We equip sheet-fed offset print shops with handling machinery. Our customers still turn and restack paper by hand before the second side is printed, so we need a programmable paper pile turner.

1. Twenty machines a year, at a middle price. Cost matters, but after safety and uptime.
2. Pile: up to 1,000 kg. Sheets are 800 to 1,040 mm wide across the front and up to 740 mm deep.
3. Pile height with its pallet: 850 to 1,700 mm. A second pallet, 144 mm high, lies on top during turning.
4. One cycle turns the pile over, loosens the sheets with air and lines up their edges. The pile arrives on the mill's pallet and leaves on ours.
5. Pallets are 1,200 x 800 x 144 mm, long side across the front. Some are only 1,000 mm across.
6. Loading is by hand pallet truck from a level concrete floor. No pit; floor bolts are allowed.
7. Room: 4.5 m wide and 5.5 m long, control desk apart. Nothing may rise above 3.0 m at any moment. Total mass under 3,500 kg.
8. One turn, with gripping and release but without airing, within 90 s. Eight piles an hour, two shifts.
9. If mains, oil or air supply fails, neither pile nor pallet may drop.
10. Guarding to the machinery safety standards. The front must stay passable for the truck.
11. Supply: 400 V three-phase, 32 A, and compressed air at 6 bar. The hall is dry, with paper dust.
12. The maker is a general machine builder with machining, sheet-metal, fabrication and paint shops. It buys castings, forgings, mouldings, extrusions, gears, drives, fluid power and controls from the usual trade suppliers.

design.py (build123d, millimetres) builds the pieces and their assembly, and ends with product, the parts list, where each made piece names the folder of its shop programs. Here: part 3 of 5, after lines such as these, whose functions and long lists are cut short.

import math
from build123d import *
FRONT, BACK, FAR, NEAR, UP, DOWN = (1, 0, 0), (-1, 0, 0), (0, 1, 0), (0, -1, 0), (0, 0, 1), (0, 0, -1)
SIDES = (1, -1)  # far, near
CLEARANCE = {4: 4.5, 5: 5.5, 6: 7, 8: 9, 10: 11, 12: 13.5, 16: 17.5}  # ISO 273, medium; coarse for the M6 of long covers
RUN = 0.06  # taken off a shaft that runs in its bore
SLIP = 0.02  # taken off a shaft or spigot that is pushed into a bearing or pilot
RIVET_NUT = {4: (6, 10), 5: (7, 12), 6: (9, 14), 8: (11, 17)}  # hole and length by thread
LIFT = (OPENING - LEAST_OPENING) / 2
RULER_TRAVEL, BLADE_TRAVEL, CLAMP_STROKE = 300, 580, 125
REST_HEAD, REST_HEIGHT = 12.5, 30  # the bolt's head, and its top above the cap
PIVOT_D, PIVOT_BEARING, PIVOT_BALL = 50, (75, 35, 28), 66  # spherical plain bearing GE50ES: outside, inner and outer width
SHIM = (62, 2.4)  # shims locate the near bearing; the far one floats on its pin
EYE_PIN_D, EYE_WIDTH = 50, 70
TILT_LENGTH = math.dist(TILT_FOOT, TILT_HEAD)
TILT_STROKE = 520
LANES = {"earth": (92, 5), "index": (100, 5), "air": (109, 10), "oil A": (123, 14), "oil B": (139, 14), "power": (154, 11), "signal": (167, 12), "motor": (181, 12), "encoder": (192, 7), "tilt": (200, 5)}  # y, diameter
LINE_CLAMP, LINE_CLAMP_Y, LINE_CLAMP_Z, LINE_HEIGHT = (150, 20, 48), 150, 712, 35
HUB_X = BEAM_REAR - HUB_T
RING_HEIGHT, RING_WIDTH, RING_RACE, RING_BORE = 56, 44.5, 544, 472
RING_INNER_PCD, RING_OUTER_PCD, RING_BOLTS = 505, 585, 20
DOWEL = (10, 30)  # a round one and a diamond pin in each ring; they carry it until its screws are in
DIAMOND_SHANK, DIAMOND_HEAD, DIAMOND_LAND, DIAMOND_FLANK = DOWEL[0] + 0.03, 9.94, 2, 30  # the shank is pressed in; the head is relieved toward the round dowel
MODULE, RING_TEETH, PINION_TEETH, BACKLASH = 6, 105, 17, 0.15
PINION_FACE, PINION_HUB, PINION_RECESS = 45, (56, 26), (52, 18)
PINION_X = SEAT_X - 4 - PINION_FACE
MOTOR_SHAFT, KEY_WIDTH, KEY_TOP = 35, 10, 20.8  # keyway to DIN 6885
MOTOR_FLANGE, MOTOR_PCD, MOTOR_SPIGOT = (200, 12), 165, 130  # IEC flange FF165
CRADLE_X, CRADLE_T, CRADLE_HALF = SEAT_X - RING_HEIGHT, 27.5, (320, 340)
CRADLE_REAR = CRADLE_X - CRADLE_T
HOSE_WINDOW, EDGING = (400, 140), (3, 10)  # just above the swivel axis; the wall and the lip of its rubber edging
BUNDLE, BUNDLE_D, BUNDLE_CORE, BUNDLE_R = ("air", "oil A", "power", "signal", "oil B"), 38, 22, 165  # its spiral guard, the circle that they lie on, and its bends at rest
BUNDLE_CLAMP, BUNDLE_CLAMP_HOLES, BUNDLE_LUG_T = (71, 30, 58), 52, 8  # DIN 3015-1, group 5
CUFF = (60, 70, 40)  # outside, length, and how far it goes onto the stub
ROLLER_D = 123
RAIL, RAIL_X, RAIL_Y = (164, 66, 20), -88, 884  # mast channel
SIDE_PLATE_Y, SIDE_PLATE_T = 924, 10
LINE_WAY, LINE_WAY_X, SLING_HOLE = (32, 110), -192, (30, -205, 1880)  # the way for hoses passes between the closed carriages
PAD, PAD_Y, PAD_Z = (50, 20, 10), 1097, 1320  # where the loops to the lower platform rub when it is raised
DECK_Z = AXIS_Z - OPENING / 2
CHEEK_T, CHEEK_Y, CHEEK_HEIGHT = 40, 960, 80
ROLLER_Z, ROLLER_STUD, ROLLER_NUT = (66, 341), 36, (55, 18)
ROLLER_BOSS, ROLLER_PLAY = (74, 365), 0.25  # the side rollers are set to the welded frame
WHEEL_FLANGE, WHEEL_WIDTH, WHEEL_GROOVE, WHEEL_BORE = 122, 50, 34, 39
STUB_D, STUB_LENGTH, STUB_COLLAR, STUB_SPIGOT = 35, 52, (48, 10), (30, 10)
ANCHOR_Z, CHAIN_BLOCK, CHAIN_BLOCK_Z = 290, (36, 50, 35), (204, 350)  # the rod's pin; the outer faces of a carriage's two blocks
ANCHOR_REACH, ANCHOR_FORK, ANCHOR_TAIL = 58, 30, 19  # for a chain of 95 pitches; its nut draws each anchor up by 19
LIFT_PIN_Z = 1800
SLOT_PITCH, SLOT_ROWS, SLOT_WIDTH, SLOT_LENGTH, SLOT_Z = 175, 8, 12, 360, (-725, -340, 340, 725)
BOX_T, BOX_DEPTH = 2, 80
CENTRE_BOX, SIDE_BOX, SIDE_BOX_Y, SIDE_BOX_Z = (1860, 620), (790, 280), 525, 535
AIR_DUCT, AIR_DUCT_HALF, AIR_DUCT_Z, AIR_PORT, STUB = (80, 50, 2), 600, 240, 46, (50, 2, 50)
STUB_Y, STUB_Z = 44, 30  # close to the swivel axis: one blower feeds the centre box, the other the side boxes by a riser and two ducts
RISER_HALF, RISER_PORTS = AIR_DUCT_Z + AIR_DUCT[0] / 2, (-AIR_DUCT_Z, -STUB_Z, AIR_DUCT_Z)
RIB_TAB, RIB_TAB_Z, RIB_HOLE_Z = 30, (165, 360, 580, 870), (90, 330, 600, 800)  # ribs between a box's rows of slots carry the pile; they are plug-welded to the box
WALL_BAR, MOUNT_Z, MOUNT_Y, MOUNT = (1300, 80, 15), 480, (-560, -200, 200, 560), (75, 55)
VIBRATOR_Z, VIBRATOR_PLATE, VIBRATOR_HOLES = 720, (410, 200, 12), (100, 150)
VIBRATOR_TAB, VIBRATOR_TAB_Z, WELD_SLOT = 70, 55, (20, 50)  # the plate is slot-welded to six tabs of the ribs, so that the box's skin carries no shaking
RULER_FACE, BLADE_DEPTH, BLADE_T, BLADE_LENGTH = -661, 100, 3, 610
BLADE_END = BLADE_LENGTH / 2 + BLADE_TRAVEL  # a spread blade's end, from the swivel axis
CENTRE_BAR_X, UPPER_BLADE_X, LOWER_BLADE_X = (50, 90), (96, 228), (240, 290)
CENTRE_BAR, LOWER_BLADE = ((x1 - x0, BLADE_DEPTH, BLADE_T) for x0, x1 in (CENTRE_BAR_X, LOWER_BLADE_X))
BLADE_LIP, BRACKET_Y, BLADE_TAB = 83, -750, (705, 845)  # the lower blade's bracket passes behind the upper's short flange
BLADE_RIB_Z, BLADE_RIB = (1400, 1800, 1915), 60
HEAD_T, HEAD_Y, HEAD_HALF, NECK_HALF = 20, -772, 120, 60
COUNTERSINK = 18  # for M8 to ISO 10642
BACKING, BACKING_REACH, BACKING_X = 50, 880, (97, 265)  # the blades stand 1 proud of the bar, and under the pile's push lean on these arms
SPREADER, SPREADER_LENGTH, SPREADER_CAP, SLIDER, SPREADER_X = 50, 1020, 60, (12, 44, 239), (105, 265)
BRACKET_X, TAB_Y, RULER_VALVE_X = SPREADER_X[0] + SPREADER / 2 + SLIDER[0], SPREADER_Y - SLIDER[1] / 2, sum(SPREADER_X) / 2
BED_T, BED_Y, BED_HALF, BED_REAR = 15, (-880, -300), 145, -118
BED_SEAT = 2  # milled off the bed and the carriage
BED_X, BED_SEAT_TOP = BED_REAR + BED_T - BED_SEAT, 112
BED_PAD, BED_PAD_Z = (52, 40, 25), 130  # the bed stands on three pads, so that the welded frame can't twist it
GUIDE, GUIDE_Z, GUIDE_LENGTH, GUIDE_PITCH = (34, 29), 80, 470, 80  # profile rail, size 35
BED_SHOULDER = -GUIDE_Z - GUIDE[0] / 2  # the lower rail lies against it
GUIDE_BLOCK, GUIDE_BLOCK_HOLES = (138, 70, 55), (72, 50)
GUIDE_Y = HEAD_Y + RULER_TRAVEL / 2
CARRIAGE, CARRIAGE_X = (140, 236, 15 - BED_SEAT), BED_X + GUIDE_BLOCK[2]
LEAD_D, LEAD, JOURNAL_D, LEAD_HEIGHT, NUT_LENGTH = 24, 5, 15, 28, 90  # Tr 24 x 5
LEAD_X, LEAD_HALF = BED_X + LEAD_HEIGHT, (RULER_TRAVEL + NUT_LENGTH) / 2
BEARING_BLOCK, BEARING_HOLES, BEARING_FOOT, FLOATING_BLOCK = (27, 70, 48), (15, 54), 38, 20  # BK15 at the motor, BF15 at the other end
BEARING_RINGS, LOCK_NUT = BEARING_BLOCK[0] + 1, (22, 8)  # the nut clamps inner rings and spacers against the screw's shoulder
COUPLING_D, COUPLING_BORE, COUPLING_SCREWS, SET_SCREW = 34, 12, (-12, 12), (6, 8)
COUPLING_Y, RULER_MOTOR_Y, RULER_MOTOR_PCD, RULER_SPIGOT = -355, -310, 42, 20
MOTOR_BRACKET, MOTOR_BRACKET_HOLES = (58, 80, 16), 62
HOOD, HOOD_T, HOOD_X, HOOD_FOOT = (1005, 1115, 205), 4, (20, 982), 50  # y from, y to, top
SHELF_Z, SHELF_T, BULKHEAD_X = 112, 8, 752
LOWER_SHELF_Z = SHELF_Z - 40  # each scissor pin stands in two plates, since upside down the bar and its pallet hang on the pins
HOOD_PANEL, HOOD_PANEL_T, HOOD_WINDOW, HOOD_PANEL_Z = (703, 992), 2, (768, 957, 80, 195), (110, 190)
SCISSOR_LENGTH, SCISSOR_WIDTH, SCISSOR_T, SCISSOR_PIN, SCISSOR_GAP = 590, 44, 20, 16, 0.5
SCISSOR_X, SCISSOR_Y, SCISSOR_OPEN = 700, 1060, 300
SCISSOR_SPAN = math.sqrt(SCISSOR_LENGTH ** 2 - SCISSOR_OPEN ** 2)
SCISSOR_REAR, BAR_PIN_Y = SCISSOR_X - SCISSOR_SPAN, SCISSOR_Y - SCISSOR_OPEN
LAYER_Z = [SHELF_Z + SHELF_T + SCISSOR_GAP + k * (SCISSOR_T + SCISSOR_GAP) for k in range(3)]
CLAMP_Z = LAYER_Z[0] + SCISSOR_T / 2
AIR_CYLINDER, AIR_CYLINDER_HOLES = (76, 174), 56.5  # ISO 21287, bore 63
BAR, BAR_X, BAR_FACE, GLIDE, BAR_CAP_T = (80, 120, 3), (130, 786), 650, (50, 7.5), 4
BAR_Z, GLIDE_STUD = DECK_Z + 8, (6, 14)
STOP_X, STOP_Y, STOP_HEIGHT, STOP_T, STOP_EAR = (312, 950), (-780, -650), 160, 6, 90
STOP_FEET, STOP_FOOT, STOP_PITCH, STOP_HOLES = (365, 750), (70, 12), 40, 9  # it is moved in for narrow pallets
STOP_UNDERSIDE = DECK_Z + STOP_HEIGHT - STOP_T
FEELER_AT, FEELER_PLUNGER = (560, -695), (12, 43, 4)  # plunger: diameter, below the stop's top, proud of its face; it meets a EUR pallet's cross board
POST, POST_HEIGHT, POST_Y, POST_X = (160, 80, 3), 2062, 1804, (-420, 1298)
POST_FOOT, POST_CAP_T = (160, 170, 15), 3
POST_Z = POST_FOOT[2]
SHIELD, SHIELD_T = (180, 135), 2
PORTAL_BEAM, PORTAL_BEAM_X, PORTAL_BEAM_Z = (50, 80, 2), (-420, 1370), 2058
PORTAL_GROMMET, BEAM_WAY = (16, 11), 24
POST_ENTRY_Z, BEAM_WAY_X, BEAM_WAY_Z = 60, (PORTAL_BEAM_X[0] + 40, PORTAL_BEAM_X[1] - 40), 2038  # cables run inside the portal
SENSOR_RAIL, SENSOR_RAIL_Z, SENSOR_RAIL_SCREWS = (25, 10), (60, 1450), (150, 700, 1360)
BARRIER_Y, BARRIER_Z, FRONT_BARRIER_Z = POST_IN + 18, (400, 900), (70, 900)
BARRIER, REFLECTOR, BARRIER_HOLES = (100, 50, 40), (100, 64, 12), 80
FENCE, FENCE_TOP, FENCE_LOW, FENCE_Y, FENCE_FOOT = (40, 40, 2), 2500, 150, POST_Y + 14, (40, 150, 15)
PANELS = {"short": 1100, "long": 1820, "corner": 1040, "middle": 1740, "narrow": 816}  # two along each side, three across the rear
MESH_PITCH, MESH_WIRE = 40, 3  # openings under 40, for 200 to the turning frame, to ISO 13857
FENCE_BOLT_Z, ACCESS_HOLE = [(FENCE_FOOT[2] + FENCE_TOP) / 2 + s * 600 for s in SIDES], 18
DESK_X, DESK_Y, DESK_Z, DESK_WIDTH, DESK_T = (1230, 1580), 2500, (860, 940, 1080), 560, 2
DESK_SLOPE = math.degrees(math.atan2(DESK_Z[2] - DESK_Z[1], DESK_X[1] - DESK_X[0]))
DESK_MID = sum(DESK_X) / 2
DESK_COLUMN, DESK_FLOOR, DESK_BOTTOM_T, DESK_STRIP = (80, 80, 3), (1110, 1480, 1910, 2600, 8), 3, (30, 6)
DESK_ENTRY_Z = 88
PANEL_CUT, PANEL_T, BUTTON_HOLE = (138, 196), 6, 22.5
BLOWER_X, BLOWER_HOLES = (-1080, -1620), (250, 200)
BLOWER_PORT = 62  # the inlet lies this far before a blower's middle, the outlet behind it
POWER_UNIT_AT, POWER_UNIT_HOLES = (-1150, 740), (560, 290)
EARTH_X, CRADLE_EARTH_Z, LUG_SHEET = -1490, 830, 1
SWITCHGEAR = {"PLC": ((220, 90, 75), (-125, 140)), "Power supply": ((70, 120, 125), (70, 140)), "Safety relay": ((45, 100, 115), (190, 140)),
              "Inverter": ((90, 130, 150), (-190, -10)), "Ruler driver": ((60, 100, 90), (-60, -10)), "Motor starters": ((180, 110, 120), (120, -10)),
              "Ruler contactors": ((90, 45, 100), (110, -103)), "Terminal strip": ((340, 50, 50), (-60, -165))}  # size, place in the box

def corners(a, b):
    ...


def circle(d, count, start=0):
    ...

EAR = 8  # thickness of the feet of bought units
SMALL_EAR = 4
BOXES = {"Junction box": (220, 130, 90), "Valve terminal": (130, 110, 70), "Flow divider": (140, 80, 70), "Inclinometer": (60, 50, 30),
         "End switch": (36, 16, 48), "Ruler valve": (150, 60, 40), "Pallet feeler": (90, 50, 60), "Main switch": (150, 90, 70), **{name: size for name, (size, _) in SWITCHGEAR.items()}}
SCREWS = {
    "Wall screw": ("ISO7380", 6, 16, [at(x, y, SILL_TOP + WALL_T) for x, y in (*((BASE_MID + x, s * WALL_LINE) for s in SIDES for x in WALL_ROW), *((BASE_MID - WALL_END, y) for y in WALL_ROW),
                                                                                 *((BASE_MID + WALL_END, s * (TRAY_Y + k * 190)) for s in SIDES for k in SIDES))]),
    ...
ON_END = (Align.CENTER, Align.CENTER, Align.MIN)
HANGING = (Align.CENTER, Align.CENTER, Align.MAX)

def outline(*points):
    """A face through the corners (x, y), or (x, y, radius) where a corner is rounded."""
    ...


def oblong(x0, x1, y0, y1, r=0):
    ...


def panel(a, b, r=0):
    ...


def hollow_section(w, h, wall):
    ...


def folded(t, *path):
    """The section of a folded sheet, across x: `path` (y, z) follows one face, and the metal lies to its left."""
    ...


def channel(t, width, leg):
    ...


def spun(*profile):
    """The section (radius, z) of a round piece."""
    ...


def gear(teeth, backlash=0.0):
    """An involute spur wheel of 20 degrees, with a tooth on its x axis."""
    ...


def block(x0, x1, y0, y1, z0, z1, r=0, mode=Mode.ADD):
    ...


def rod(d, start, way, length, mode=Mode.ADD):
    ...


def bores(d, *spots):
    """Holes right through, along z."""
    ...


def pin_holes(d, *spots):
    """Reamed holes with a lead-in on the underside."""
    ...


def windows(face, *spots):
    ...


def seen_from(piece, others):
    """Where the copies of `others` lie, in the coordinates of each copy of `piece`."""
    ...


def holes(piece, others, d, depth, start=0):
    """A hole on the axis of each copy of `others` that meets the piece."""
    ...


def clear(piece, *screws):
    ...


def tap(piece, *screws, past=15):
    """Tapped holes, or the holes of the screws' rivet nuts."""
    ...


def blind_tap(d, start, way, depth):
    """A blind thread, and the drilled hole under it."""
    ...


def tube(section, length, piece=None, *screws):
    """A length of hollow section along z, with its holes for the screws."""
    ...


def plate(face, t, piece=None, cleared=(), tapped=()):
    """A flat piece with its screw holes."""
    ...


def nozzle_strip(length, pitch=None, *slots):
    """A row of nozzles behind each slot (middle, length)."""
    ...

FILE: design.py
def make_blank_strip():
    return nozzle_strip(SIDE_BOX[0])


CENTRE_TABS = [(s * z, length) for s in SIDES for z, length in (*((z, RIB_TAB) for z in RIB_TAB_Z), *((VIBRATOR_Z + k * VIBRATOR_TAB_Z, VIBRATOR_TAB) for k in SIDES))]  # middle, length
SIDE_TABS, CENTRE_RIB_Y = [(z - SIDE_BOX_Z, RIB_TAB) for z in RIB_TAB_Z], (-SLOT_PITCH, 0, SLOT_PITCH)


def box_rib(length, tabs, air_holes=()):
    with BuildPart() as part:
        extrude(oblong(-length / 2, length / 2, BOX_T, BOX_DEPTH), BOX_T)
        for x, tab in tabs:
            block(x - tab / 2, x + tab / 2, 0, BOX_T, 0, BOX_T)
        for x in air_holes:
            bores(30, (x, (BOX_T + BOX_DEPTH) / 2))
    return part.part


def make_centre_box_rib():
    return box_rib(CENTRE_BOX[0], CENTRE_TABS, [s * z for s in SIDES for z in RIB_HOLE_Z])


def make_side_box_rib():
    return box_rib(SIDE_BOX[0], SIDE_TABS)


def air_box(size, ports, tabs, ribs):
    with BuildPart() as part:  # seam-welded airtight to the wall and to its ends
        extrude(channel(BOX_T, size[1], BOX_DEPTH), size[0] / 2, both=True)
        bores(AIR_PORT, *ports)
        for x, tab in tabs:
            windows(panel(tab + 2, BOX_T + 0.6), *((x, y) for y in ribs))
    return part.part


def make_centre_air_box():
    return air_box(CENTRE_BOX, [(STUB_Z, STUB_Y), *((z, -STUB_Y) for z in RISER_PORTS)], CENTRE_TABS, CENTRE_RIB_Y)


def make_side_air_box():
    return air_box(SIDE_BOX, [(AIR_DUCT_Z - SIDE_BOX_Z, 0)], SIDE_TABS, [0])


def make_air_riser():
    with BuildPart() as part:
        extrude(hollow_section(*AIR_DUCT), RISER_HALF, both=True)
        for z in RISER_PORTS:
            rod(AIR_PORT, (0, 0, z), FAR, AIR_DUCT[1], Mode.SUBTRACT)
    return part.part


def make_centre_box_end():
    return plate(panel(BOX_DEPTH, CENTRE_BOX[1]), BOX_T)


def make_side_box_end():
    return plate(panel(BOX_DEPTH, SIDE_BOX[1]), BOX_T)


def make_air_duct():
    with BuildPart() as part:
        extrude(hollow_section(*AIR_DUCT), 2 * AIR_DUCT_HALF)
        for y in (-SIDE_BOX_Y, STUB_Y, SIDE_BOX_Y):
            rod(AIR_PORT, (0, 0, AIR_DUCT_HALF + y), FAR, AIR_DUCT[1], Mode.SUBTRACT)
    return part.part


def make_air_duct_end():
    return plate(panel(*AIR_DUCT[:2], 4), BOX_T)


def make_hose_stub():
    with BuildPart() as part:
        Cylinder(STUB[0] / 2, STUB[2], align=ON_END)
        bores(STUB[0] - 2 * STUB[1], (0, 0))
    return part.part


def make_wall_bar():
    with BuildPart() as part:
        extrude(panel(*WALL_BAR[:2], 5), WALL_BAR[2])
        bores(12, *((y, 0) for y in MOUNT_Y))  # M12 for the mounts
    return part.part


def make_vibrator_plate():
    with BuildPart() as part:
        add(plate(panel(*VIBRATOR_PLATE[:2], 20), VIBRATOR_PLATE[2], "Vibrator plate", tapped=["Vibrator screw, thread lock"]))
        windows(panel(*WELD_SLOT, WELD_SLOT[0] / 2), *((y, s * VIBRATOR_TAB_Z) for y in CENTRE_RIB_Y for s in SIDES))
    return part.part


# ---------------------------------------------------------------- side ruler

def make_bed_pad():
    return plate(panel(*BED_PAD[:2]), BED_PAD[2], "Bed pad", tapped=["Bed screw"])


def make_ruler_bed():
    near, far = (y - GUIDE_Y for y in BED_Y)
    with BuildPart() as part:
        extrude(oblong(near, far, -BED_HALF, BED_HALF), BED_T)
        block(near, far, BED_SHOULDER, BED_SEAT_TOP, BED_T - BED_SEAT, BED_T, mode=Mode.SUBTRACT)  # one milled seat for rails, bearings and bracket
        clear("Ruler bed", "Bed screw")
        tap("Ruler bed", "Rail screw", "Bearing screw", "Bracket screw", "Switch screw")
    return part.part


def make_motor_bracket():
    height, width, t = MOTOR_BRACKET
    with BuildPart() as part:
        extrude(oblong(-LEAD_HEIGHT, height - LEAD_HEIGHT, -width / 2, width / 2), t)
        pin_holes(RULER_SPIGOT, (0, 0))
        clear("Motor bracket", "Ruler motor screw", "Bracket screw")
    return part.part


def make_ruler_carriage():  # its back is milled when the head is welded on, before the arms
    return plate(panel(*CARRIAGE[:2], 8), CARRIAGE[2], "Ruler carriage", cleared=["Block screw", "Nut screw"])


def make_ruler_head():
    root, rear, front = CARRIAGE_X + CARRIAGE[2], CENTRE_BAR_X[0], LOWER_BLADE_X[1]
    half = [(root, 105, 0), (root + 28, NECK_HALF, 15), (rear, NECK_HALF, 10), (rear, HEAD_HALF, 8), (front, HEAD_HALF, 0)]
    high = HEADS["ISO10642"][8][1]
    with BuildPart() as part:
        add(plate(outline(*((x, -z, r) for x, z, r in half), *half[::-1]), HEAD_T, "Ruler head", cleared=["Spreader screw", "Centre bar screw"], tapped=["Ruler valve screw"]))
        with Locations(*seen_from("Ruler head", "Spreader screw")):  # the blades slide over these heads
            Cone(COUNTERSINK / 2 - high, COUNTERSINK / 2, high, align=HANGING, mode=Mode.SUBTRACT)
    return part.part


def make_backing_arm():
    return plate(panel(BACKING, HEAD_T), BACKING_REACH - HEAD_HALF)


def make_centre_bar():
    return tube(CENTRE_BAR, BLADE_LENGTH, "Centre bar", "Centre bar screw")


def make_lower_blade():
    return tube(LOWER_BLADE, BLADE_LENGTH)

def make_blade_bracket():
    with BuildPart() as part:
        extrude(folded(BLADE_T, (0, BRACKET_Y - TAB_Y), (0, 0), (LOWER_BLADE_X[0] - BRACKET_X, 0)), (BLADE_TAB[1] - BLADE_TAB[0]) / 2, both=True)
        clear("Blade bracket", "Blade screw, thread lock")
    return part.part


def make_upper_blade():
    width, tab = UPPER_BLADE_X[1] - UPPER_BLADE_X[0], RULER_FACE - TAB_Y
    with BuildPart() as part:
        extrude(Pos(-BLADE_END, 0, 0) * folded(BLADE_T, (0, BLADE_DEPTH), (0, 0), (width, 0), (width, tab)), BLADE_LENGTH, dir=FRONT)
        for x0, x1 in ((-BLADE_END, -BLADE_TAB[1]), (-BLADE_TAB[0], 0)):  # leaves the tab that the slider carries
            block(x0, x1, width / 2, width, BLADE_LIP, tab, mode=Mode.SUBTRACT)
        clear("Upper blade", "Blade screw, thread lock")
    return part.part


def make_blade_rib():
    width = UPPER_BLADE_X[1] - UPPER_BLADE_X[0] - 2 * BLADE_T
    return plate(outline((6, 0), (width - 6, 0), (width, 6), (width, BLADE_RIB), (0, BLADE_RIB), (0, 6)), BLADE_T)


# ---------------------------------------------------------------- pallet clamp and pallet stop

def make_clamp_hood():
    height = HOOD[2] - DECK_Z
    with BuildPart() as part:
        extrude(folded(HOOD_T, (HOOD_T, -HOOD_FOOT), (HOOD_T, 0), (height, 0), (height, HOOD[1] - HOOD[0])), (HOOD_X[1] - HOOD_X[0]) / 2, both=True)
        clear("Clamp hood", "Hood screw")
    return part.part


def hood_wall(piece, face, *screws):
    """An upright plate of the hood, with the window panel's threads in its edge."""
    with BuildPart() as part:
        add(plate(face, SHELF_T, piece, cleared=screws))
        for p in seen_from(piece, "Hood panel screw"):
            if 0 < p.position.Z < SHELF_T:
                blind_tap(4, p.position, FRONT, 12)
    return part.part


def make_hood_end():
    return hood_wall("Hood end", outline((0, 0), (HOOD[1] - HOOD[0], 0), (HOOD[1] - HOOD[0], HOOD[2] - DECK_Z, 9), (0, HOOD[2] - DECK_Z, 3)))


def make_hood_panel():
    with BuildPart() as part:
        add(plate(oblong(*HOOD_PANEL, DECK_Z + 1, HOOD[2], 2), HOOD_PANEL_T, "Hood panel", cleared=["Hood panel screw"]))
        windows(oblong(*HOOD_WINDOW, 4))
    return part.part


def make_hood_bulkhead():
    near, far, low, high = HOOD[0] - SCISSOR_Y, HOOD[1] - HOOD_T - SCISSOR_Y, DECK_Z - CLAMP_Z, HOOD[2] - HOOD_T - CLAMP_Z
    # Notched above for the air lines and at the side for the piston rod
    face = outline((near, low), (far - 8, low), (far, low + 10), (far, high - 7), (far - 7, high), (36, high), (36, high - 16, 5), (-2, high - 16, 5), (-2, high), (near, high), (near, 11), (11, 11, 10), (11, -11, 10), (near, -11))
    return hood_wall("Hood bulkhead", face, "Pallet cylinder screw")


def scissor_guide(x1, y0, y1):
    """The plate with one fixed pivot and one slot."""
    with BuildPart() as part:
        extrude(oblong(-SCISSOR_SPAN - 32, x1, y0, y1), SHELF_T)
        pin_holes(SCISSOR_PIN, (-SCISSOR_SPAN, 0))
        windows(panel(CLAMP_STROKE + SCISSOR_PIN + 6, SCISSOR_PIN + 0.3, SCISSOR_PIN / 2 + 0.15), (-CLAMP_STROKE / 2, 0))
    return part.part


def make_hood_shelf():
    return scissor_guide(32, -40, HOOD[1] - HOOD_T - SCISSOR_Y)


def make_bar_lug():
    return scissor_guide(32, BAR_FACE + BAR[0] - BAR_PIN_Y, 28)


def make_scissor_arm():
    with BuildPart() as part:
        extrude(panel(SCISSOR_LENGTH + SCISSOR_WIDTH, SCISSOR_WIDTH, SCISSOR_WIDTH / 2), SCISSOR_T)
        pin_holes(SCISSOR_PIN, *((k * SCISSOR_LENGTH / 2, 0) for k in (-1, 0, 1)))
    return part.part


CLIP_GROOVE, CLIP_PIN_HEAD = (12, 1.35), (24, 4)  # groove to DIN 6799


def clip_pin_profile(grip):
    r, end = (SCISSOR_PIN - RUN) / 2, grip + CLIP_GROOVE[1] + 3.5
    return [(r - 0.8, end), (r, end - 0.8), (r, 0), (CLIP_PIN_HEAD[0] / 2, 0), (CLIP_PIN_HEAD[0] / 2, -CLIP_PIN_HEAD[1])]


def clip_pin(grip):
    profile = clip_pin_profile(grip)
    with BuildPart() as part:
        revolve(spun((0, profile[0][1]), *profile, (0, profile[-1][1])), Axis.Z)
        revolve(spun((CLIP_GROOVE[0] / 2, grip), (SCISSOR_PIN, grip), (SCISSOR_PIN, grip + CLIP_GROOVE[1]), (CLIP_GROOVE[0] / 2, grip + CLIP_GROOVE[1])), Axis.Z, mode=Mode.SUBTRACT)
    return part.part


def make_scissor_pin():
    return clip_pin(LAYER_Z[2] - LOWER_SHELF_Z)


def make_centre_pin():
    return clip_pin(LAYER_Z[2] - LAYER_Z[0])


SPACER = (25, 4)  # tube and its wall


def make_pin_spacer():
    with BuildPart() as part:
        Cylinder(SPACER[0] / 2, SCISSOR_T, align=ON_END)
        bores(SPACER[0] - 2 * SPACER[1], (0, 0))
    return part.part


def make_clamp_bar():
    with BuildPart() as part:
        extrude(hollow_section(*BAR), BAR_X[1] - BAR_X[0])
        holes("Clamp bar", "Glide", RIVET_NUT[GLIDE_STUD[0]][0], 10)
    return part.part


def make_bar_end():
    return plate(panel(*BAR[:2], 5), BAR_CAP_T)


def make_stop_side():
    length = STOP_X[1] - STOP_X[0]
    with BuildPart() as part:
        extrude(outline((0, 0), (150, 0), (150, 95, 8), (length - 235, 95, 8), (length - 235, 0), (length, 0), (length, STOP_HEIGHT, 12), (0, STOP_HEIGHT)), STOP_T)
        bores(FEELER_PLUNGER[0] + 4, (FEELER_AT[0] - STOP_X[0], STOP_UNDERSIDE - FEELER_PLUNGER[1] - DECK_Z))
    return part.part


def make_stop_top():
    half = (STOP_Y[1] - STOP_Y[0]) / 2 - STOP_T
    with BuildPart() as part:
        extrude(oblong(0, STOP_X[1] - STOP_X[0] - STOP_EAR, -half, half), STOP_T)
        holes("Stop top", "Stop screw", 20, 30, STOP_HEIGHT)  # for the key
        tap("Stop top", "Feeler screw")
    return part.part


def make_stop_foot():
    return plate(panel(STOP_FOOT[0], STOP_Y[1] - STOP_Y[0] - 2 * STOP_T), STOP_FOOT[1], "Stop foot", cleared=["Stop screw"])


# ---------------------------------------------------------------- portal, fence and desk

def make_post_foot():
    with BuildPart() as part:
        extrude(oblong(-POST_FOOT[0] / 2, POST_FOOT[0] / 2, POST[1] / 2 - POST_FOOT[1], POST[1] / 2, 6), POST_FOOT[2])
        bores(14, *((s * 50, -POST[1] / 2 - 28) for s in SIDES))  # for M12 floor anchors
    return part.part


def post(piece, screws, *cable_ways):
    """A portal post; cables pass its wall at each (x, height above the floor, direction)."""
    with BuildPart() as part:
        add(tube(POST, POST_HEIGHT, piece, "Beam screw", "Sensor rail screw", *screws))
        for x, z, way in cable_ways:
            rod(BEAM_WAY if z == BEAM_WAY_Z else PORTAL_GROMMET[0], (x, 0, z - POST_Z), way, POST[0], Mode.SUBTRACT)
    return part.part


def make_far_rear_post():
    return post("Far rear post", ["Fence screw", "Main switch screw"], (0, POST_ENTRY_Z, NEAR), (BEAM_WAY_X[0] - POST_X[0], BEAM_WAY_Z, NEAR))


def make_near_rear_post():
    return post("Near rear post", ["Fence screw"], (0, POST_ENTRY_Z, FAR), (BEAM_WAY_X[0] - POST_X[0], BEAM_WAY_Z, FAR))


def make_far_front_post():
    return post("Far front post", ["Shield screw", "Post barrier screw"], (BEAM_WAY_X[1] - POST_X[1], BEAM_WAY_Z, NEAR), (0, POST_ENTRY_Z, BACK))


def make_near_front_post():
    return post("Near front post", ["Shield screw", "Post barrier screw"], (BEAM_WAY_X[1] - POST_X[1], BEAM_WAY_Z, FAR), *((0, z, FAR) for z in FRONT_BARRIER_Z))


def make_post_cap():
    return plate(panel(*POST[:2], 6), POST_CAP_T)


def make_post_shield():
    with BuildPart() as part:
        extrude(folded(SHIELD_T, (-SHIELD[1], 0), (0, 0), (0, SHIELD[0])), POST_HEIGHT / 2 + POST_CAP_T, both=True)
        clear("Post shield", "Shield screw")
    return part.part


def make_portal_beam():
    with BuildPart() as part:
        extrude(hollow_section(*PORTAL_BEAM), (PORTAL_BEAM_X[1] - PORTAL_BEAM_X[0]) / 2, both=True)
        clear("Portal beam", "Beam screw")
        holes("Portal beam", "Beam screw", 14, 10, PORTAL_BEAM[0])  # for screw and key
        for x in BEAM_WAY_X:
            rod(PORTAL_GROMMET[0], (0, BEAM_WAY_Z - PORTAL_BEAM_Z, x - sum(PORTAL_BEAM_X) / 2), FRONT, PORTAL_BEAM[0], Mode.SUBTRACT)
    return part.part


def make_sensor_rail():
    return plate(oblong(*SENSOR_RAIL_Z, -SENSOR_RAIL[0] / 2, SENSOR_RAIL[0] / 2), SENSOR_RAIL[1], "Sensor rail", cleared=["Sensor rail screw"], tapped=["Barrier screw"])


def make_fence_foot():
    with BuildPart() as part:
        extrude(oblong(-FENCE_FOOT[0] / 2, FENCE_FOOT[0] / 2, -FENCE[1] / 2, FENCE_FOOT[1] - FENCE[1] / 2, 4), FENCE_FOOT[2])
        bores(12, (0, FENCE_FOOT[1] / 2))  # for an M10 floor anchor
    return part.part


def make_fence_upright():
    with BuildPart() as part:
        extrude(hollow_section(*FENCE), FENCE_TOP - FENCE_FOOT[2])
        for z in FENCE_BOLT_Z:  # bolt holes, and a hole for the tool opposite each
            for way, d in ((FRONT, CLEARANCE[6]), (NEAR, CLEARANCE[6]), (BACK, ACCESS_HOLE), (FAR, ACCESS_HOLE)):
                rod(d, (0, 0, z - FENCE_FOOT[2]), way, FENCE[0], Mode.SUBTRACT)
    return part.part


def make_short_fence_rail():
    return tube(FENCE, PANELS["short"] - 2 * FENCE[0])


def make_long_fence_rail():
    return tube(FENCE, PANELS["long"] - 2 * FENCE[0])


def make_corner_fence_rail():
    return tube(FENCE, PANELS["corner"] - 2 * FENCE[0])


def make_middle_fence_rail():
    return tube(FENCE, PANELS["middle"] - 2 * FENCE[0])


def make_narrow_fence_rail():
    return tube(FENCE, PANELS["narrow"] - 2 * FENCE[0])


def make_desk_floor_plate():
    x0, x1, y0, y1, t = DESK_FLOOR
    with BuildPart() as part:
        extrude(oblong(x0 - DESK_MID, x1 - DESK_MID, y0 - DESK_Y, y1 - DESK_Y, 15), t)
        bores(12, *((x - DESK_MID, y - DESK_Y) for x in (x0 + 30, x1 - 30) for y in (y0 + 30, y1 - 30)))  # for M10 floor anchors
    return part.part


def make_desk_column():
    with BuildPart() as part:
        extrude(hollow_section(*DESK_COLUMN), DESK_Z[0] - DESK_BOTTOM_T - DESK_FLOOR[4])
        rod(PORTAL_GROMMET[0], (0, 0, DESK_ENTRY_Z - DESK_FLOOR[4]), BACK, DESK_COLUMN[0], Mode.SUBTRACT)  # way for the cable
    return part.part


def make_desk_bottom():
    with BuildPart() as part:
        extrude(panel(DESK_X[1] - DESK_X[0], DESK_WIDTH + 2 * DESK_T, 3), DESK_BOTTOM_T)
        bores(60, (0, 0))
        clear("Desk bottom", "Desk screw")
    return part.part


def make_desk_top():
    slope = math.radians(DESK_SLOPE)
    half, front, rear = (DESK_X[1] - DESK_X[0]) / 2 / math.cos(slope), DESK_Z[1] - DESK_Z[0], DESK_Z[2] - DESK_Z[0]
    with BuildPart() as part:
        extrude(folded(DESK_T, (rear * math.sin(slope) - half, rear * math.cos(slope)), (-half, 0), (half, 0), (half + front * math.sin(slope), front * math.cos(slope))), DESK_WIDTH / 2, both=True)
        holes("Desk top", "Button nut", BUTTON_HOLE, 10, 2)
        extrude(seen_from("Desk top", "Touch panel")[0] * panel(*PANEL_CUT, 2), 5, both=True, mode=Mode.SUBTRACT)
        tap("Desk top", "Panel screw")
    return part.part


def make_desk_side():
    half = (DESK_X[1] - DESK_X[0]) / 2
    return plate(outline((-half, 0), (half, 0), (half, DESK_Z[1] - DESK_Z[0], 4.5), (-half, DESK_Z[2] - DESK_Z[0], 4.5)), DESK_T)


def make_desk_strip():
    return plate(panel(300, DESK_STRIP[0]), DESK_STRIP[1], "Desk strip", tapped=["Desk screw"])


# ---------------------------------------------------------------- bought parts

HEADS = {"ISO4762": {4: (7, 4, 3), 5: (8.5, 5, 4), 6: (10, 6, 5), 8: (13, 8, 6), 10: (16, 10, 8), 12: (18, 12, 10), 16: (24, 16, 14)},
         "ISO7380": {4: (7.6, 2.2, 2.5), 6: (10.5, 3.3, 4), 8: (14, 4.4, 5)}, "ISO10642": {8: (17.92, 4.96, 5)}, "ISO4017": {20: (30, REST_HEAD, 30)}}  # across, high, key


def hexagon(flats):
    return outline(*circle(flats / math.cos(math.pi / 6), 6))


def make_screw(name):
    standard, d, length, _ = SCREWS[name]
    across, high, key = HEADS[standard][d]
    crown = [(across / 2, high * 0.9), (across * 0.45, high)] if standard == "ISO4762" else [(across / 2, 0.5), (across * 0.42, high * 0.6), (across * 0.25, high)]
    with BuildPart() as part:
        revolve(spun((0, -length), (d / 2 - 0.5, -length), (d / 2, 0.5 - length), (d / 2, 0), (across / 2, 0), *crown, (0, high)), Axis.Z)
        extrude(Pos(0, 0, high * 0.45) * hexagon(key), high, mode=Mode.SUBTRACT)
    return part.part


def make_sunk_screw(name):
    standard, d, length, _ = SCREWS[name]
    across, high, key = HEADS[standard][d]
    with BuildPart() as part:
        revolve(spun((0, -length), (d / 2 - 0.5, -length), (d / 2, 0.5 - length), (d / 2, -high), (across / 2, 0), (0, 0)), Axis.Z)
        extrude(hexagon(key), -0.6 * high, mode=Mode.SUBTRACT)
    return part.part


def make_hex_bolt(name):
    standard, d, length, _ = SCREWS[name]
    flats, high, _ = HEADS[standard][d]
    with BuildPart() as part:
        revolve(spun((0, -length), (d / 2 - 0.5, -length), (d / 2, 0.5 - length), (d / 2, 0), (0, 0)), Axis.Z)
        extrude(hexagon(flats), high)
    return part.part


def make_dowel():
    r, length = DOWEL[0] / 2, DOWEL[1]
    with BuildPart() as part:
        revolve(spun((0, 0), (r - 1, 0), (r, 1), (r, length - 1), (r - 1, length), (0, length)), Axis.Z)
    return part.part


def make_diamond_pin():
    r, head, length, slope = DIAMOND_SHANK / 2, DIAMOND_HEAD / 2, DOWEL[1], math.tan(math.radians(DIAMOND_FLANK))
    tip = math.sqrt(head ** 2 - (DIAMOND_LAND / 2) ** 2) + DIAMOND_LAND / 2 / slope
    with BuildPart() as part:
        revolve(spun((0, 0), (r - 1, 0), (r, 1), (r, length / 2), (head, length / 2), (head, length - 1), (head - 1, length), (0, length)), Axis.Z)
        for s in SIDES:  # two flanks on each side
            extrude(Pos(0, 0, length / 2) * outline((0, tip), (s * tip * slope, 0), (0, -tip), (s * tip, -tip), (s * tip, tip)), length / 2, mode=Mode.SUBTRACT)
    return part.part


def make_nut(d, flats, high):
    with BuildPart() as part:
        extrude(hexagon(flats), high)
        bores(d, (0, 0))
    return part.part


def make_sleeve(outside, bore, z0, z1):
    """Rivet nuts and wrapped bushes; a rivet nut's small sunk head and its bulge aren't drawn."""
    with BuildPart() as part:
        revolve(spun((bore / 2, z0), (outside / 2 - 0.4, z0), (outside / 2, z0 + 0.8), (outside / 2, z1), (bore / 2, z1)), Axis.Z)
    return part.part


def make_earth_lug():
    with BuildPart() as part:
        extrude(oblong(-6, 12, -6, 6, 5.5), LUG_SHEET)
        rod(6, (9, 0, 3.2), FRONT, 11)
        bores(6.4, (0, 0))
    return part.part


def make_pallet_feeler():
    d, height, proud = FEELER_PLUNGER
    with BuildPart() as part:  # its sprung plunger is drawn as one with the case
        add(make_box("Pallet feeler"))
        rod(d, (0, 0, height), NEAR, STOP_Y[1] + proud - FEELER_AT[1])
    return part.part


def make_pin_clip():
    with BuildPart() as part:
        Cylinder(11.5, 1.3, align=ON_END)
        bores(CLIP_GROOVE[0], (0, 0))
        windows(outline((0, 5.2), (0, -5.2), (4, -5.2), (14, -6), (14, 6), (4, 5.2)))
    return part.part


def make_box(name):
    """Switchgear, valves and sensors: a case with a foot at each end."""
    length, width, height = BOXES[name]
    with BuildPart() as part:
        extrude(panel(length + 28, min(width, 20), 3), SMALL_EAR)
        extrude(panel(length, width, 3), height * 0.75)
        extrude(panel(length - 4, width * 0.6, 2), height)
        bores(CLEARANCE[4 if name in SWITCHGEAR else 5], *((s * (length / 2 + 7), 0) for s in SIDES))
    return part.part


def make_grommet(sheet, sizes):
    hole, bore = (d / 2 for d in sizes)
    with BuildPart() as part:
        revolve(spun((bore, -3), (hole, -3), (hole + 1, 0), (hole, 0), (hole, sheet), (hole + 3, sheet), (hole + 3, sheet + 3), (bore, sheet + 3)), Axis.Z)
    return part.part


def make_line_grommet():
    width, height = LINE_WAY
    with BuildPart() as part:
        extrude(panel(width, height, 10), SIDE_PLATE_T)
        for z, lip in ((-2, 2), (SIDE_PLATE_T, 8)):
            extrude(Pos(0, 0, z) * panel(width + lip, height + lip, 10 + lip / 2), 2)
        windows(panel(width - 6, height - 6, 7))
    return part.part


def make_chafing_pad():
    return plate(panel(*PAD[:2], 3), PAD[2])


def make_line_clamp():
    with BuildPart() as part:  # its two halves are drawn as one
        extrude(panel(*LINE_CLAMP[:2], 4), LINE_CLAMP[2])
        for y, d in LANES.values():
            rod(d, (y - LINE_CLAMP_Y, -LINE_CLAMP[1], LINE_HEIGHT), FAR, 2 * LINE_CLAMP[1], Mode.SUBTRACT)
        clear("Line clamp", "Line clamp screw")
    return part.part


def make_stud_pad(d, high, thread, length, socket=0):
    """Buffers, glides and rubber mounts: a round pad on a stud."""
    with BuildPart() as part:
        revolve(spun((0, -length), (thread / 2, -length), (thread / 2, 0), (d / 2, 0), (d / 2, high, 2), (0, high)), Axis.Z)
        if socket:
            rod(thread, (0, 0, high), DOWN, socket, Mode.SUBTRACT)
    return part.part


def make_grease_nipple():
    with BuildPart() as part:
        revolve(spun((0, -6), (4, -6), (4, 4), (2, 7), (3.2, 10), (2, 12), (0, 12)), Axis.Z)
        extrude(hexagon(9), 4)
    return part.part


def make_blower():
    with BuildPart() as part:
        extrude(panel(BLOWER_HOLES[0] + 30, BLOWER_HOLES[1] + 30, 10), EAR)
        revolve(Pos(0, -175, 180) * Rot(90, 0, 0) * spun((0, -55), (165, -55, 45), (165, 55, 45), (0, 55)), Axis((0, 0, 180), FAR))  # side channel
        block(-60, 60, -150, 100, EAR, 130)
        rod(176, (0, -130, 190), FAR, 290)  # motor
        block(-50, 50, -40, 70, 260, 320, 8)  # terminal box
        for s in SIDES:  # silencers and ports
            rod(90, (s * BLOWER_PORT, -150, 56), FAR, 270)
            rod(STUB[0], (s * BLOWER_PORT, 120, 56), FAR, 25)
        clear("Blower", "Unit screw")
    return part.part


def make_power_unit():
    with BuildPart() as part:
        extrude(panel(POWER_UNIT_HOLES[0] + 50, POWER_UNIT_HOLES[1] + 30, 10), EAR)
        block(-370, -50, -120, 120, EAR, 410, 20)  # tank
        rod(50, (-250, 0, 410), UP, 40)  # filler and breather
        rod(70, (-130, 40, 410), UP, 50)  # return filter
        block(-50, 50, -85, 85, EAR, 215)  # pump flange and manifold
        for y in (-52, 0, 52):  # size 6 valves
            block(-40, 40, y - 22, y + 22, 215, 290)
            rod(40, (-48, y, 262), FRONT, 150)
        rod(216, (50, 0, 115), FRONT, 270)  # motor
        block(130, 240, -55, 55, 200, 255, 8)
        clear("Power unit", "Unit screw")
    return part.part


def make_air_service_unit():
    with BuildPart() as part:
        extrude(panel(70, 170, 8), EAR)
        block(-30, -22, -50, 50, EAR, 200)
        block(-22, 40, -50, 50, 140, 200, 6)
        rod(48, (10, 0, 140), DOWN, 100)  # bowl
        rod(40, (10, 0, 200), UP, 55)  # knob
        rod(44, (40, 0, 170), FRONT, 22)  # gauge
        clear("Air service unit", "Unit screw")
    return part.part


def ram_barrel(outside, bore, rod_d, eye, start, room, gland):
    """A hydraulic cylinder along z from its rear pin; eye: pin, outside, width."""
    revolve(spun((0, eye[1] / 2 + 20), (outside / 2, eye[1] / 2 + 20, 5), (outside / 2, start + room + gland, 3), (rod_d / 2 + 0.1, start + room + gland), (rod_d / 2 + 0.1, start + room),
                 (bore / 2, start + room), (bore / 2, start), (0, start)), Axis.Z)
    rod(eye[1], (0, -eye[2] / 2, 0), FAR, eye[2])
    block(-outside * 0.3, outside * 0.3, -eye[2] * 0.35, eye[2] * 0.35, 0, eye[1] / 2 + 21)
    rod(eye[0], (0, -eye[2], 0), FAR, 2 * eye[2], Mode.SUBTRACT)


def ram_rod(bore, rod_d, eye, piston, length):
    rod(bore - 0.2, (0, 0, piston[0]), UP, piston[1])
    rod(rod_d, (0, 0, piston[0]), UP, length - piston[0] - eye[0] / 2 - 3)
    rod(eye[1], (0, -eye[2] / 2, length), FAR, eye[2])
    rod(eye[0], (0, -eye[2], length), FAR, 2 * eye[2], Mode.SUBTRACT)


TILT_EYE, TILT_ROOM = (EYE_PIN_D, 100, EYE_WIDTH), (115, TILT_STROKE + 50)
LIFT_ROOM, LIFT_VALVE = (70, LIFT + 36), (50, 125, (690, 800))


def make_tilt_cylinder_barrel():
    with BuildPart() as part:
        ram_barrel(118, 100, 50, TILT_EYE, *TILT_ROOM, 60)
        block(52, 115, -45, 45, 130, 250, 4)  # twin lowering valve
        rod(16, (75, 0, 250), UP, 430)
        block(52, 90, -16, 16, 670, 705)
    return part.part


def make_tilt_cylinder_rod():
    with BuildPart() as part:
        ram_rod(100, 50, TILT_EYE, (sum(TILT_ROOM) - 50, 50), TILT_LENGTH)  # upright, the piston lies on the gland
        extrude(Pos(0, 0, TILT_LENGTH - 90) * hexagon(60), 20)  # locks the eye, which is set so that the lower platform then lies level
    return part.part


def make_clamp_cylinder_barrel():
    with BuildPart() as part:
        ram_barrel(60, 50, 28, (STUB_D, 58, WHEEL_WIDTH), *LIFT_ROOM, 40)
        block(-LIFT_VALVE[0] / 2, LIFT_VALVE[0] / 2, 27, LIFT_VALVE[1], *LIFT_VALVE[2], 3)  # twin counterbalance valve, on the rod end's port
        rod(24, (0, 27, LIFT_ROOM[0] + 10), FAR, 30)
        rod(12, (0, 47, LIFT_ROOM[0] + 10), UP, LIFT_VALVE[2][0] - LIFT_ROOM[0] - 10)  # steel pipe to the other port
    return part.part


def make_clamp_cylinder_rod():
    with BuildPart() as part:
        ram_rod(50, 28, (STUB_D, 56, 30), (sum(LIFT_ROOM) - 35.5, 35), LIFT_PIN_Z - ANCHOR_Z)
    return part.part


def ball_zone(d, width):
    """The section of a sphere, cut off at each side."""
    r, half = math.sqrt(d ** 2 - width ** 2) / 2, width / 2
    rim = [Edge.make_three_point_arc((r, -half), (d / 2, 0), (r, half)), *(Edge.make_line(a, b) for a, b in (((r, half), (0, half)), ((0, half), (0, -half)), ((0, -half), (r, -half))))]
    return Plane.XZ * Face(Wire(rim))


def make_pivot_bearing_inner():
    with BuildPart() as part:
        revolve(ball_zone(PIVOT_BALL, PIVOT_BEARING[1]), Axis.Z)
        bores(PIVOT_D, (0, 0))
    return part.part


def make_pivot_bearing_outer():
    r, half = PIVOT_BEARING[0] / 2, PIVOT_BEARING[2] / 2
    with BuildPart() as part:
        revolve(spun((0, -half), (r - 1, -half), (r, 1 - half), (r, half - 1), (r - 1, half), (0, half)), Axis.Z)
        revolve(ball_zone(PIVOT_BALL + 0.1, PIVOT_BEARING[1]), Axis.Z, mode=Mode.SUBTRACT)
    return part.part


def make_pivot_shim():
    with BuildPart() as part:
        Cylinder(SHIM[0] / 2, SHIM[1], align=ON_END)
        bores(PIVOT_D + 0.2, (0, 0))
    return part.part


def make_window_edging():
    (width, height), (wall, lip) = HOSE_WINDOW, EDGING
    with BuildPart() as part:
        extrude(panel(width, height, height / 2), CRADLE_T + wall)
        extrude(panel(width + 2 * lip, height + 2 * lip, height / 2 + lip), -wall)
        windows(panel(width - 2 * wall, height - 2 * wall, height / 2 - wall))
    return part.part


def make_hose_cuff():
    outside, bore, length, lead = CUFF[0] / 2, STUB[0] / 2, CUFF[1], 1.5
    with BuildPart() as part:  # its turning ring and its clip aren't drawn
        revolve(spun((bore + lead, 0), (outside, 0), (outside, length), (bore + lead, length), (bore, length - lead), (bore, lead)), Axis.Z)
    return part.part


def make_bundle_clamp():
    length, width, height = BUNDLE_CLAMP
    with BuildPart() as part:  # its two halves and its cover plate are drawn as one
        extrude(panel(length, width, 8), height)
        rod(BUNDLE_D, (0, -width, height / 2), FAR, 2 * width, Mode.SUBTRACT)
        clear("Bundle clamp", "Bundle clamp screw")
    return part.part


RACE_DEPTH = 5  # the balls are drawn as a rib of the inner ring


def make_slewing_ring_inner():
    r, mid = RING_RACE / 2 - 0.1, RING_HEIGHT / 2
    with BuildPart() as part:
        revolve(spun((RING_BORE / 2, 0), (r, 0), (r, mid - 8), (r + RACE_DEPTH, mid - 8), (r + RACE_DEPTH, mid + 8), (r, mid + 8), (r, RING_WIDTH), (RING_BORE / 2, RING_WIDTH)), Axis.Z)
        clear("Slewing ring inner", "Inner ring screw")
        for x, y in circle(RING_INNER_PCD, 2):
            rod(DOWEL[0] + SLIP, (x, y, 0), UP, DOWEL[1] / 2 + 3, Mode.SUBTRACT)
    return part.part


def make_slewing_ring_outer():
    with BuildPart() as part:
        extrude(gear(RING_TEETH, BACKLASH), RING_WIDTH)
        bores(RING_RACE, (0, 0))
        rod(RING_RACE + 2 * RACE_DEPTH, (0, 0, RING_WIDTH - RING_HEIGHT / 2 - 8.1), UP, 16.2, Mode.SUBTRACT)
        tap("Slewing ring outer", "Outer ring screw", past=5)
        for x, y in circle(RING_OUTER_PCD, 2):
            rod(DOWEL[0] + SLIP, (x, y, RING_WIDTH), DOWN, DOWEL[1] / 2 + 3, Mode.SUBTRACT)
    return part.part


SHAFT_SHOULDER = PINION_X - PINION_HUB[1] - CRADLE_REAR
SHAFT_END = PINION_X + PINION_FACE - PINION_RECESS[1] - 1 - CRADLE_REAR


def make_swivel_gearmotor():
    with BuildPart() as part:
        revolve(spun((0, -3.5), ((MOTOR_SPIGOT - SLIP) / 2, -3.5), ((MOTOR_SPIGOT - SLIP) / 2, 0), (MOTOR_FLANGE[0] / 2, 0), (MOTOR_FLANGE[0] / 2, MOTOR_FLANGE[1]), (62, MOTOR_FLANGE[1]), (62, 60), (0, 60)), Axis.Z)
        extrude(Pos(0, 0, 55) * outline((-66, -48, 40), (130, -48, 10), (130, 48, 10), (-66, 48, 40)), 125)  # bevel gearbox
        rod(160, (125, 0, 118), FRONT, 14)
        rod(146, (139, 0, 118), FRONT, 200)  # motor
        rod(156, (339, 0, 118), FRONT, 120)  # brake, encoder and fan
        block(180, 290, 65, 115, 70, 166, 6)  # terminal box
        rod(45.1, (0, 0, -4), UP, 104, Mode.SUBTRACT)
        rod(56, (0, 0, 39.9), UP, 20.2, Mode.SUBTRACT)
        clear("Swivel gearmotor", "Gearmotor screw")
    return part.part


def make_swivel_motor_shaft():
    r = MOTOR_SHAFT / 2 - 0.01
    with BuildPart() as part:
        revolve(spun((0, -95), (22.5, -95), (22.5, -60), (27.5, -60), (27.5, -40), (22.5, -40), (22.5, SHAFT_SHOULDER), (r, SHAFT_SHOULDER), (r, SHAFT_END - 1), (r - 1, SHAFT_END), (0, SHAFT_END)), Axis.Z)
        block(12.5, KEY_TOP - 0.3, 0.01 - KEY_WIDTH / 2, KEY_WIDTH / 2 - 0.01, SHAFT_SHOULDER + 3, SHAFT_END - 4)  # key
        rod(10, (0, 0, SHAFT_END), DOWN, 24, Mode.SUBTRACT)
    return part.part


def make_index_switch():
    with BuildPart() as part:
        rod(18, (0, 0, -15), UP, HUB_X - 4 - CRADLE_REAR + 15)
        extrude(Pos(0, 0, -4) * hexagon(24), 4)
        rod(12, (0, 0, -15), DOWN, 15)
    return part.part


STUD_END = CHEEK_T + ROLLER_NUT[1] + 2


def make_track_roller():
    web, r = CHEEK_Y - RAIL_Y - RAIL[2] - ROLLER_PLAY, ROLLER_STUD / 2
    with BuildPart() as part:
        revolve(spun((0, -STUD_END), (r - 1, -STUD_END), (r, 1 - STUD_END), (r, -CHEEK_T), (r - SLIP / 2, 1 - CHEEK_T), (r - SLIP / 2, 0), (30, 0), (30, 11), (ROLLER_D / 2, 11, 2),
                     (ROLLER_D / 2, web - 4, 2), (22, web - 4), (18, web), (0, web)), Axis.Z)
    return part.part


def make_chain_anchor():
    fork = ANCHOR_REACH - ANCHOR_FORK
    with BuildPart() as part:
        rod(16, (0, 0, fork), DOWN, fork + CHAIN_BLOCK[2] + ANCHOR_TAIL)
        block(-10, 10, -16, 16, fork, ANCHOR_REACH, 3)
        for y in (-7, 7):  # slots for the chain's plates
            block(-11, 11, y - 3, y + 3, fork + 9, ANCHOR_REACH + 1, mode=Mode.SUBTRACT)
        rod(8, (0, -16, ANCHOR_REACH - 11), FAR, 32)
    return part.part


def make_vibrator():
    with BuildPart() as part:
        extrude(panel(VIBRATOR_HOLES[0] + 34, VIBRATOR_HOLES[1] + 30, 8), EAR + 2)
        block(-55, 55, -40, 40, EAR, 60)
        revolve(Pos(0, 0, 76) * Rot(0, 90, 0) * spun((0, -140), (58, -140, 15), (58, -65), (62, -65), (62, 65), (58, 65), (58, 140, 15), (0, 140)), Axis((0, 0, 76), FRONT))
        block(-35, 35, -30, 30, 130, 160, 6)
        clear("Vibrator", "Vibrator screw, thread lock")
    return part.part


def guide_section(play=0.0):
    w, h = GUIDE[0] / 2 + play, GUIDE[1] + play
    half = [(w, 0), (w, 10 + play), (w - 4, 13 + play), (w - 4, 19 - play), (w, 22 - play), (w, h)]
    return Plane.YZ * outline(*half, *((-y, z) for y, z in half[::-1]))


def make_profile_rail():
    with BuildPart() as part:
        extrude(guide_section(), GUIDE_LENGTH / 2, both=True)
        clear("Profile rail", "Rail screw")
        holes("Profile rail", "Rail screw", 14, 15, 15)
    return part.part


def make_rail_block():
    length, width, height = GUIDE_BLOCK
    with BuildPart() as part:
        block(-length / 2, length / 2, -width / 2, width / 2, 7.5, height, 3)
        extrude(guide_section(0.05), length, both=True, mode=Mode.SUBTRACT)
        tap("Rail block", "Block screw", past=3)
    return part.part

def support_block(piece, length, seat):
    _, width, height = BEARING_BLOCK
    with BuildPart() as part:
        block(-length / 2, length / 2, -width / 2, width / 2, 0, BEARING_FOOT)
        block(-length / 2, length / 2, -20, 20, BEARING_FOOT, height)
        for d, wide in seat:
            rod(d, (-wide / 2, 0, LEAD_HEIGHT), FRONT, wide, Mode.SUBTRACT)
        clear(piece, "Bearing screw")
    return part.part


def make_bearing_block():
    return support_block("Bearing block", BEARING_BLOCK[0], ((20.1, BEARING_RINGS), (26.1, 10.1)))


def make_floating_block():
    return support_block("Floating block", FLOATING_BLOCK, ((JOURNAL_D, FLOATING_BLOCK),))


def make_bearing_rings():
    with BuildPart() as part:  # the balls are drawn as a rib
        rod(20, (0, 0, 0), UP, BEARING_RINGS)
        rod(26, (0, 0, BEARING_RINGS / 2 - 5), UP, 10)
        bores(JOURNAL_D, (0, 0))
    return part.part


LOCK_THREAD = (LEAD_HALF + BEARING_RINGS - 2, LEAD_HALF + BEARING_RINGS + LOCK_NUT[1] + 2)  # M15 x 1


def make_lead_screw():
    with BuildPart() as part:  # its thread isn't drawn
        rod(LEAD_D, (0, 0, -LEAD_HALF), UP, 2 * LEAD_HALF)
        rod(JOURNAL_D - 2 * SLIP, (0, 0, -LEAD_HALF), DOWN, FLOATING_BLOCK + 1)
        rod(JOURNAL_D, (0, 0, LEAD_HALF), UP, LOCK_THREAD[1] - LEAD_HALF)
        rod(COUPLING_BORE, (0, 0, LEAD_HALF), UP, COUPLING_Y - 1 - GUIDE_Y - LEAD_HALF)
    return part.part


def make_lead_screw_nut():
    with BuildPart() as part:
        block(-NUT_LENGTH / 2, NUT_LENGTH / 2, -32, 32, 4, GUIDE_BLOCK[2], 2)
        rod(LEAD_D + 0.2, (-NUT_LENGTH, 0, LEAD_HEIGHT), FRONT, 2 * NUT_LENGTH, Mode.SUBTRACT)
        tap("Lead screw nut", "Nut screw", past=3)
    return part.part


def make_coupling():
    with BuildPart() as part:
        Cylinder(COUPLING_D / 2, 44)
        bores(COUPLING_BORE + SLIP, (0, 0))
        for z in COUPLING_SCREWS:
            rod(SET_SCREW[0], (0, 0, z), FRONT, COUPLING_D, Mode.SUBTRACT)
    return part.part


def make_coupling_screw():
    with BuildPart() as part:
        revolve(spun((0, 0), (SET_SCREW[0] / 2, 0), (SET_SCREW[0] / 2, 0.6 - SET_SCREW[1]), (SET_SCREW[0] / 2 - 0.6, -SET_SCREW[1]), (0, -SET_SCREW[1])), Axis.Z)
        extrude(hexagon(3), -3, mode=Mode.SUBTRACT)
    return part.part


def make_ruler_gearmotor():
    with BuildPart() as part:
        revolve(spun((6.05, -3), ((RULER_SPIGOT - SLIP) / 2, -3), ((RULER_SPIGOT - SLIP) / 2, 0), (26, 0), (26, 65), (25, 65), (25, 165), (22, 165), (22, 190), (0, 190), (0, 30.1), (9.1, 30.1), (9.1, 19.9), (6.05, 19.9)), Axis.Z)
        tap("Ruler gearmotor", "Ruler motor screw", past=3)
    return part.part


def make_ruler_motor_shaft():
    with BuildPart() as part:
        rod(12, (0, 0, 30), DOWN, 30 + RULER_MOTOR_Y - COUPLING_Y - 1)
        rod(18, (0, 0, 20), UP, 10)
    return part.part


def slider_tongue(play=0.0):
    face = SPREADER / 2
    half = [(face + 1, 4 + play), (face - 6 + play, 4 + play), (face - 6 + play, 11 + play), (face - 16 - play, 11 + play)]
    return outline(*half, *((x, -y) for x, y in half[::-1]))


def make_spreader_profile():
    with BuildPart() as part:
        extrude(panel(SPREADER, SPREADER, 4), SPREADER_LENGTH)
        extrude(Pos(0, 0, SPREADER_LENGTH - SPREADER_CAP) * slider_tongue(0.1), -SLIDER[2] - BLADE_TRAVEL - 1, mode=Mode.SUBTRACT)
        for x, y in (*corners(28, SPREADER), (-SPREADER / 2, 10), (-SPREADER / 2, -10)):  # grooves for reed switches
            block(x - 2.5, x + 2.5, y - 2.5, y + 2.5, 25, SPREADER_LENGTH - 25, mode=Mode.SUBTRACT)
        tap("Spreader profile", "Spreader screw", past=3)
    return part.part


def make_spreader_slider():
    start, face = SPREADER_LENGTH - SPREADER_CAP - 0.5 - SLIDER[2], SPREADER / 2
    with BuildPart() as part:
        extrude(Pos(0, 0, start) * slider_tongue(), SLIDER[2])
        block(face + 0.3, face + SLIDER[0], -SLIDER[1] / 2, SLIDER[1] / 2, start, start + SLIDER[2])
        tap("Spreader slider", "Blade screw, thread lock", past=2)
    return part.part


def make_pallet_cylinder():
    side, length = AIR_CYLINDER
    with BuildPart() as part:
        extrude(panel(side, side, 6), length)
        rod(16.1, (0, 0, 0), UP, 20, Mode.SUBTRACT)
        rod(63, (0, 0, 20), UP, CLAMP_STROKE + 16, Mode.SUBTRACT)
        tap("Pallet cylinder", "Pallet cylinder screw", past=3)
    return part.part


def make_pallet_cylinder_rod():
    piston = BULKHEAD_X + SHELF_T + 20 + CLAMP_STROKE + 0.5 - SCISSOR_X
    with BuildPart() as part:
        extrude(Pos(0, 0, -SCISSOR_T / 2) * outline((-16, -16, 15), (16, -16), (32, -10), (32, 10), (16, 16), (-16, 16, 15)), SCISSOR_T)
        rod(16, (30, 0, 0), FRONT, piston - 30)
        rod(62.8, (piston, 0, 0), FRONT, 15)
        bores(SCISSOR_PIN, (0, 0))
    return part.part


def make_barrier_head():
    length, width, height = BARRIER
    with BuildPart() as part:
        extrude(panel(length, width, 4), REFLECTOR[2])
        extrude(panel(BARRIER_HOLES - 14, width, 4), height)
        rod(26, (0, 0, height), DOWN, 3, Mode.SUBTRACT)  # lens
        clear("Barrier head", "Post barrier screw")
    return part.part


def make_reflector():
    length, width, height = REFLECTOR
    with BuildPart() as part:
        extrude(panel(length, width, 4), height)
        block(-28, 28, -26, 26, height - 1.5, height, 2, Mode.SUBTRACT)
        clear("Reflector", "Post barrier screw")
    return part.part


def make_mesh(kind):
    """Welded wire mesh; its wires are drawn square and in one plane."""
    across, high = (int((size - FENCE[0]) // MESH_PITCH) for size in (PANELS[kind], FENCE_TOP - FENCE_LOW))
    gap = panel(MESH_PITCH - MESH_WIRE, MESH_PITCH - MESH_WIRE).outer_wire()
    gaps = [Pos((i - (across - 1) / 2) * MESH_PITCH, (j - (high - 1) / 2) * MESH_PITCH) * gap for i in range(across) for j in range(high)]
    return Part([Solid.extrude(Face(panel(across * MESH_PITCH + MESH_WIRE, high * MESH_PITCH + MESH_WIRE).outer_wire(), gaps), (0, 0, MESH_WIRE))])


def make_tube_plug():
    inside = FENCE[0] - 2 * FENCE[2]
    with BuildPart() as part:
        extrude(panel(*FENCE[:2], 4), 3)
        extrude(panel(inside, inside, 2), -14)
    return part.part


def make_touch_panel():
    with BuildPart() as part:
        extrude(panel(PANEL_CUT[0] + 30, PANEL_CUT[1] + 30, 6), PANEL_T)
        extrude(panel(PANEL_CUT[0] - 2, PANEL_CUT[1] - 2, 3), -40)
        block(-48, 48, -80, 80, PANEL_T - 1, PANEL_T, mode=Mode.SUBTRACT)
        clear("Touch panel", "Panel screw")
    return part.part


def make_button(*head):
    """A 22 mm operator to IEC 60947-5-1, with the head's section (radius, z)."""
    with BuildPart() as part:
        revolve(spun((0, -45), (9, -45), (9, -16), (11, -16), (11, 0), *head), Axis.Z)
    return part.part


# ---------------------------------------------------------------- the machine

S355, S235, DC01, C45, CRMO, ALU = "structural steel S355", "mild steel S235", "steel DC01", "steel C45", "alloy steel 42CrMo4", "aluminium 6063-T6"
GRAPHITE, SLATE, MID_GREY, LIGHT_GREY, ANTHRACITE = "#454951 paint", "#5a616e paint", "#8b8e94 paint", "#c9cbc8 paint", "#33353a paint"
CARRIAGE_PARTS = ("Track roller", "Roller nut", "Chain block", "Chain anchor", "Anchor nut", "Anchor lock nut")  # four of each on a platform
ROOMS = {}  # the box round each copy
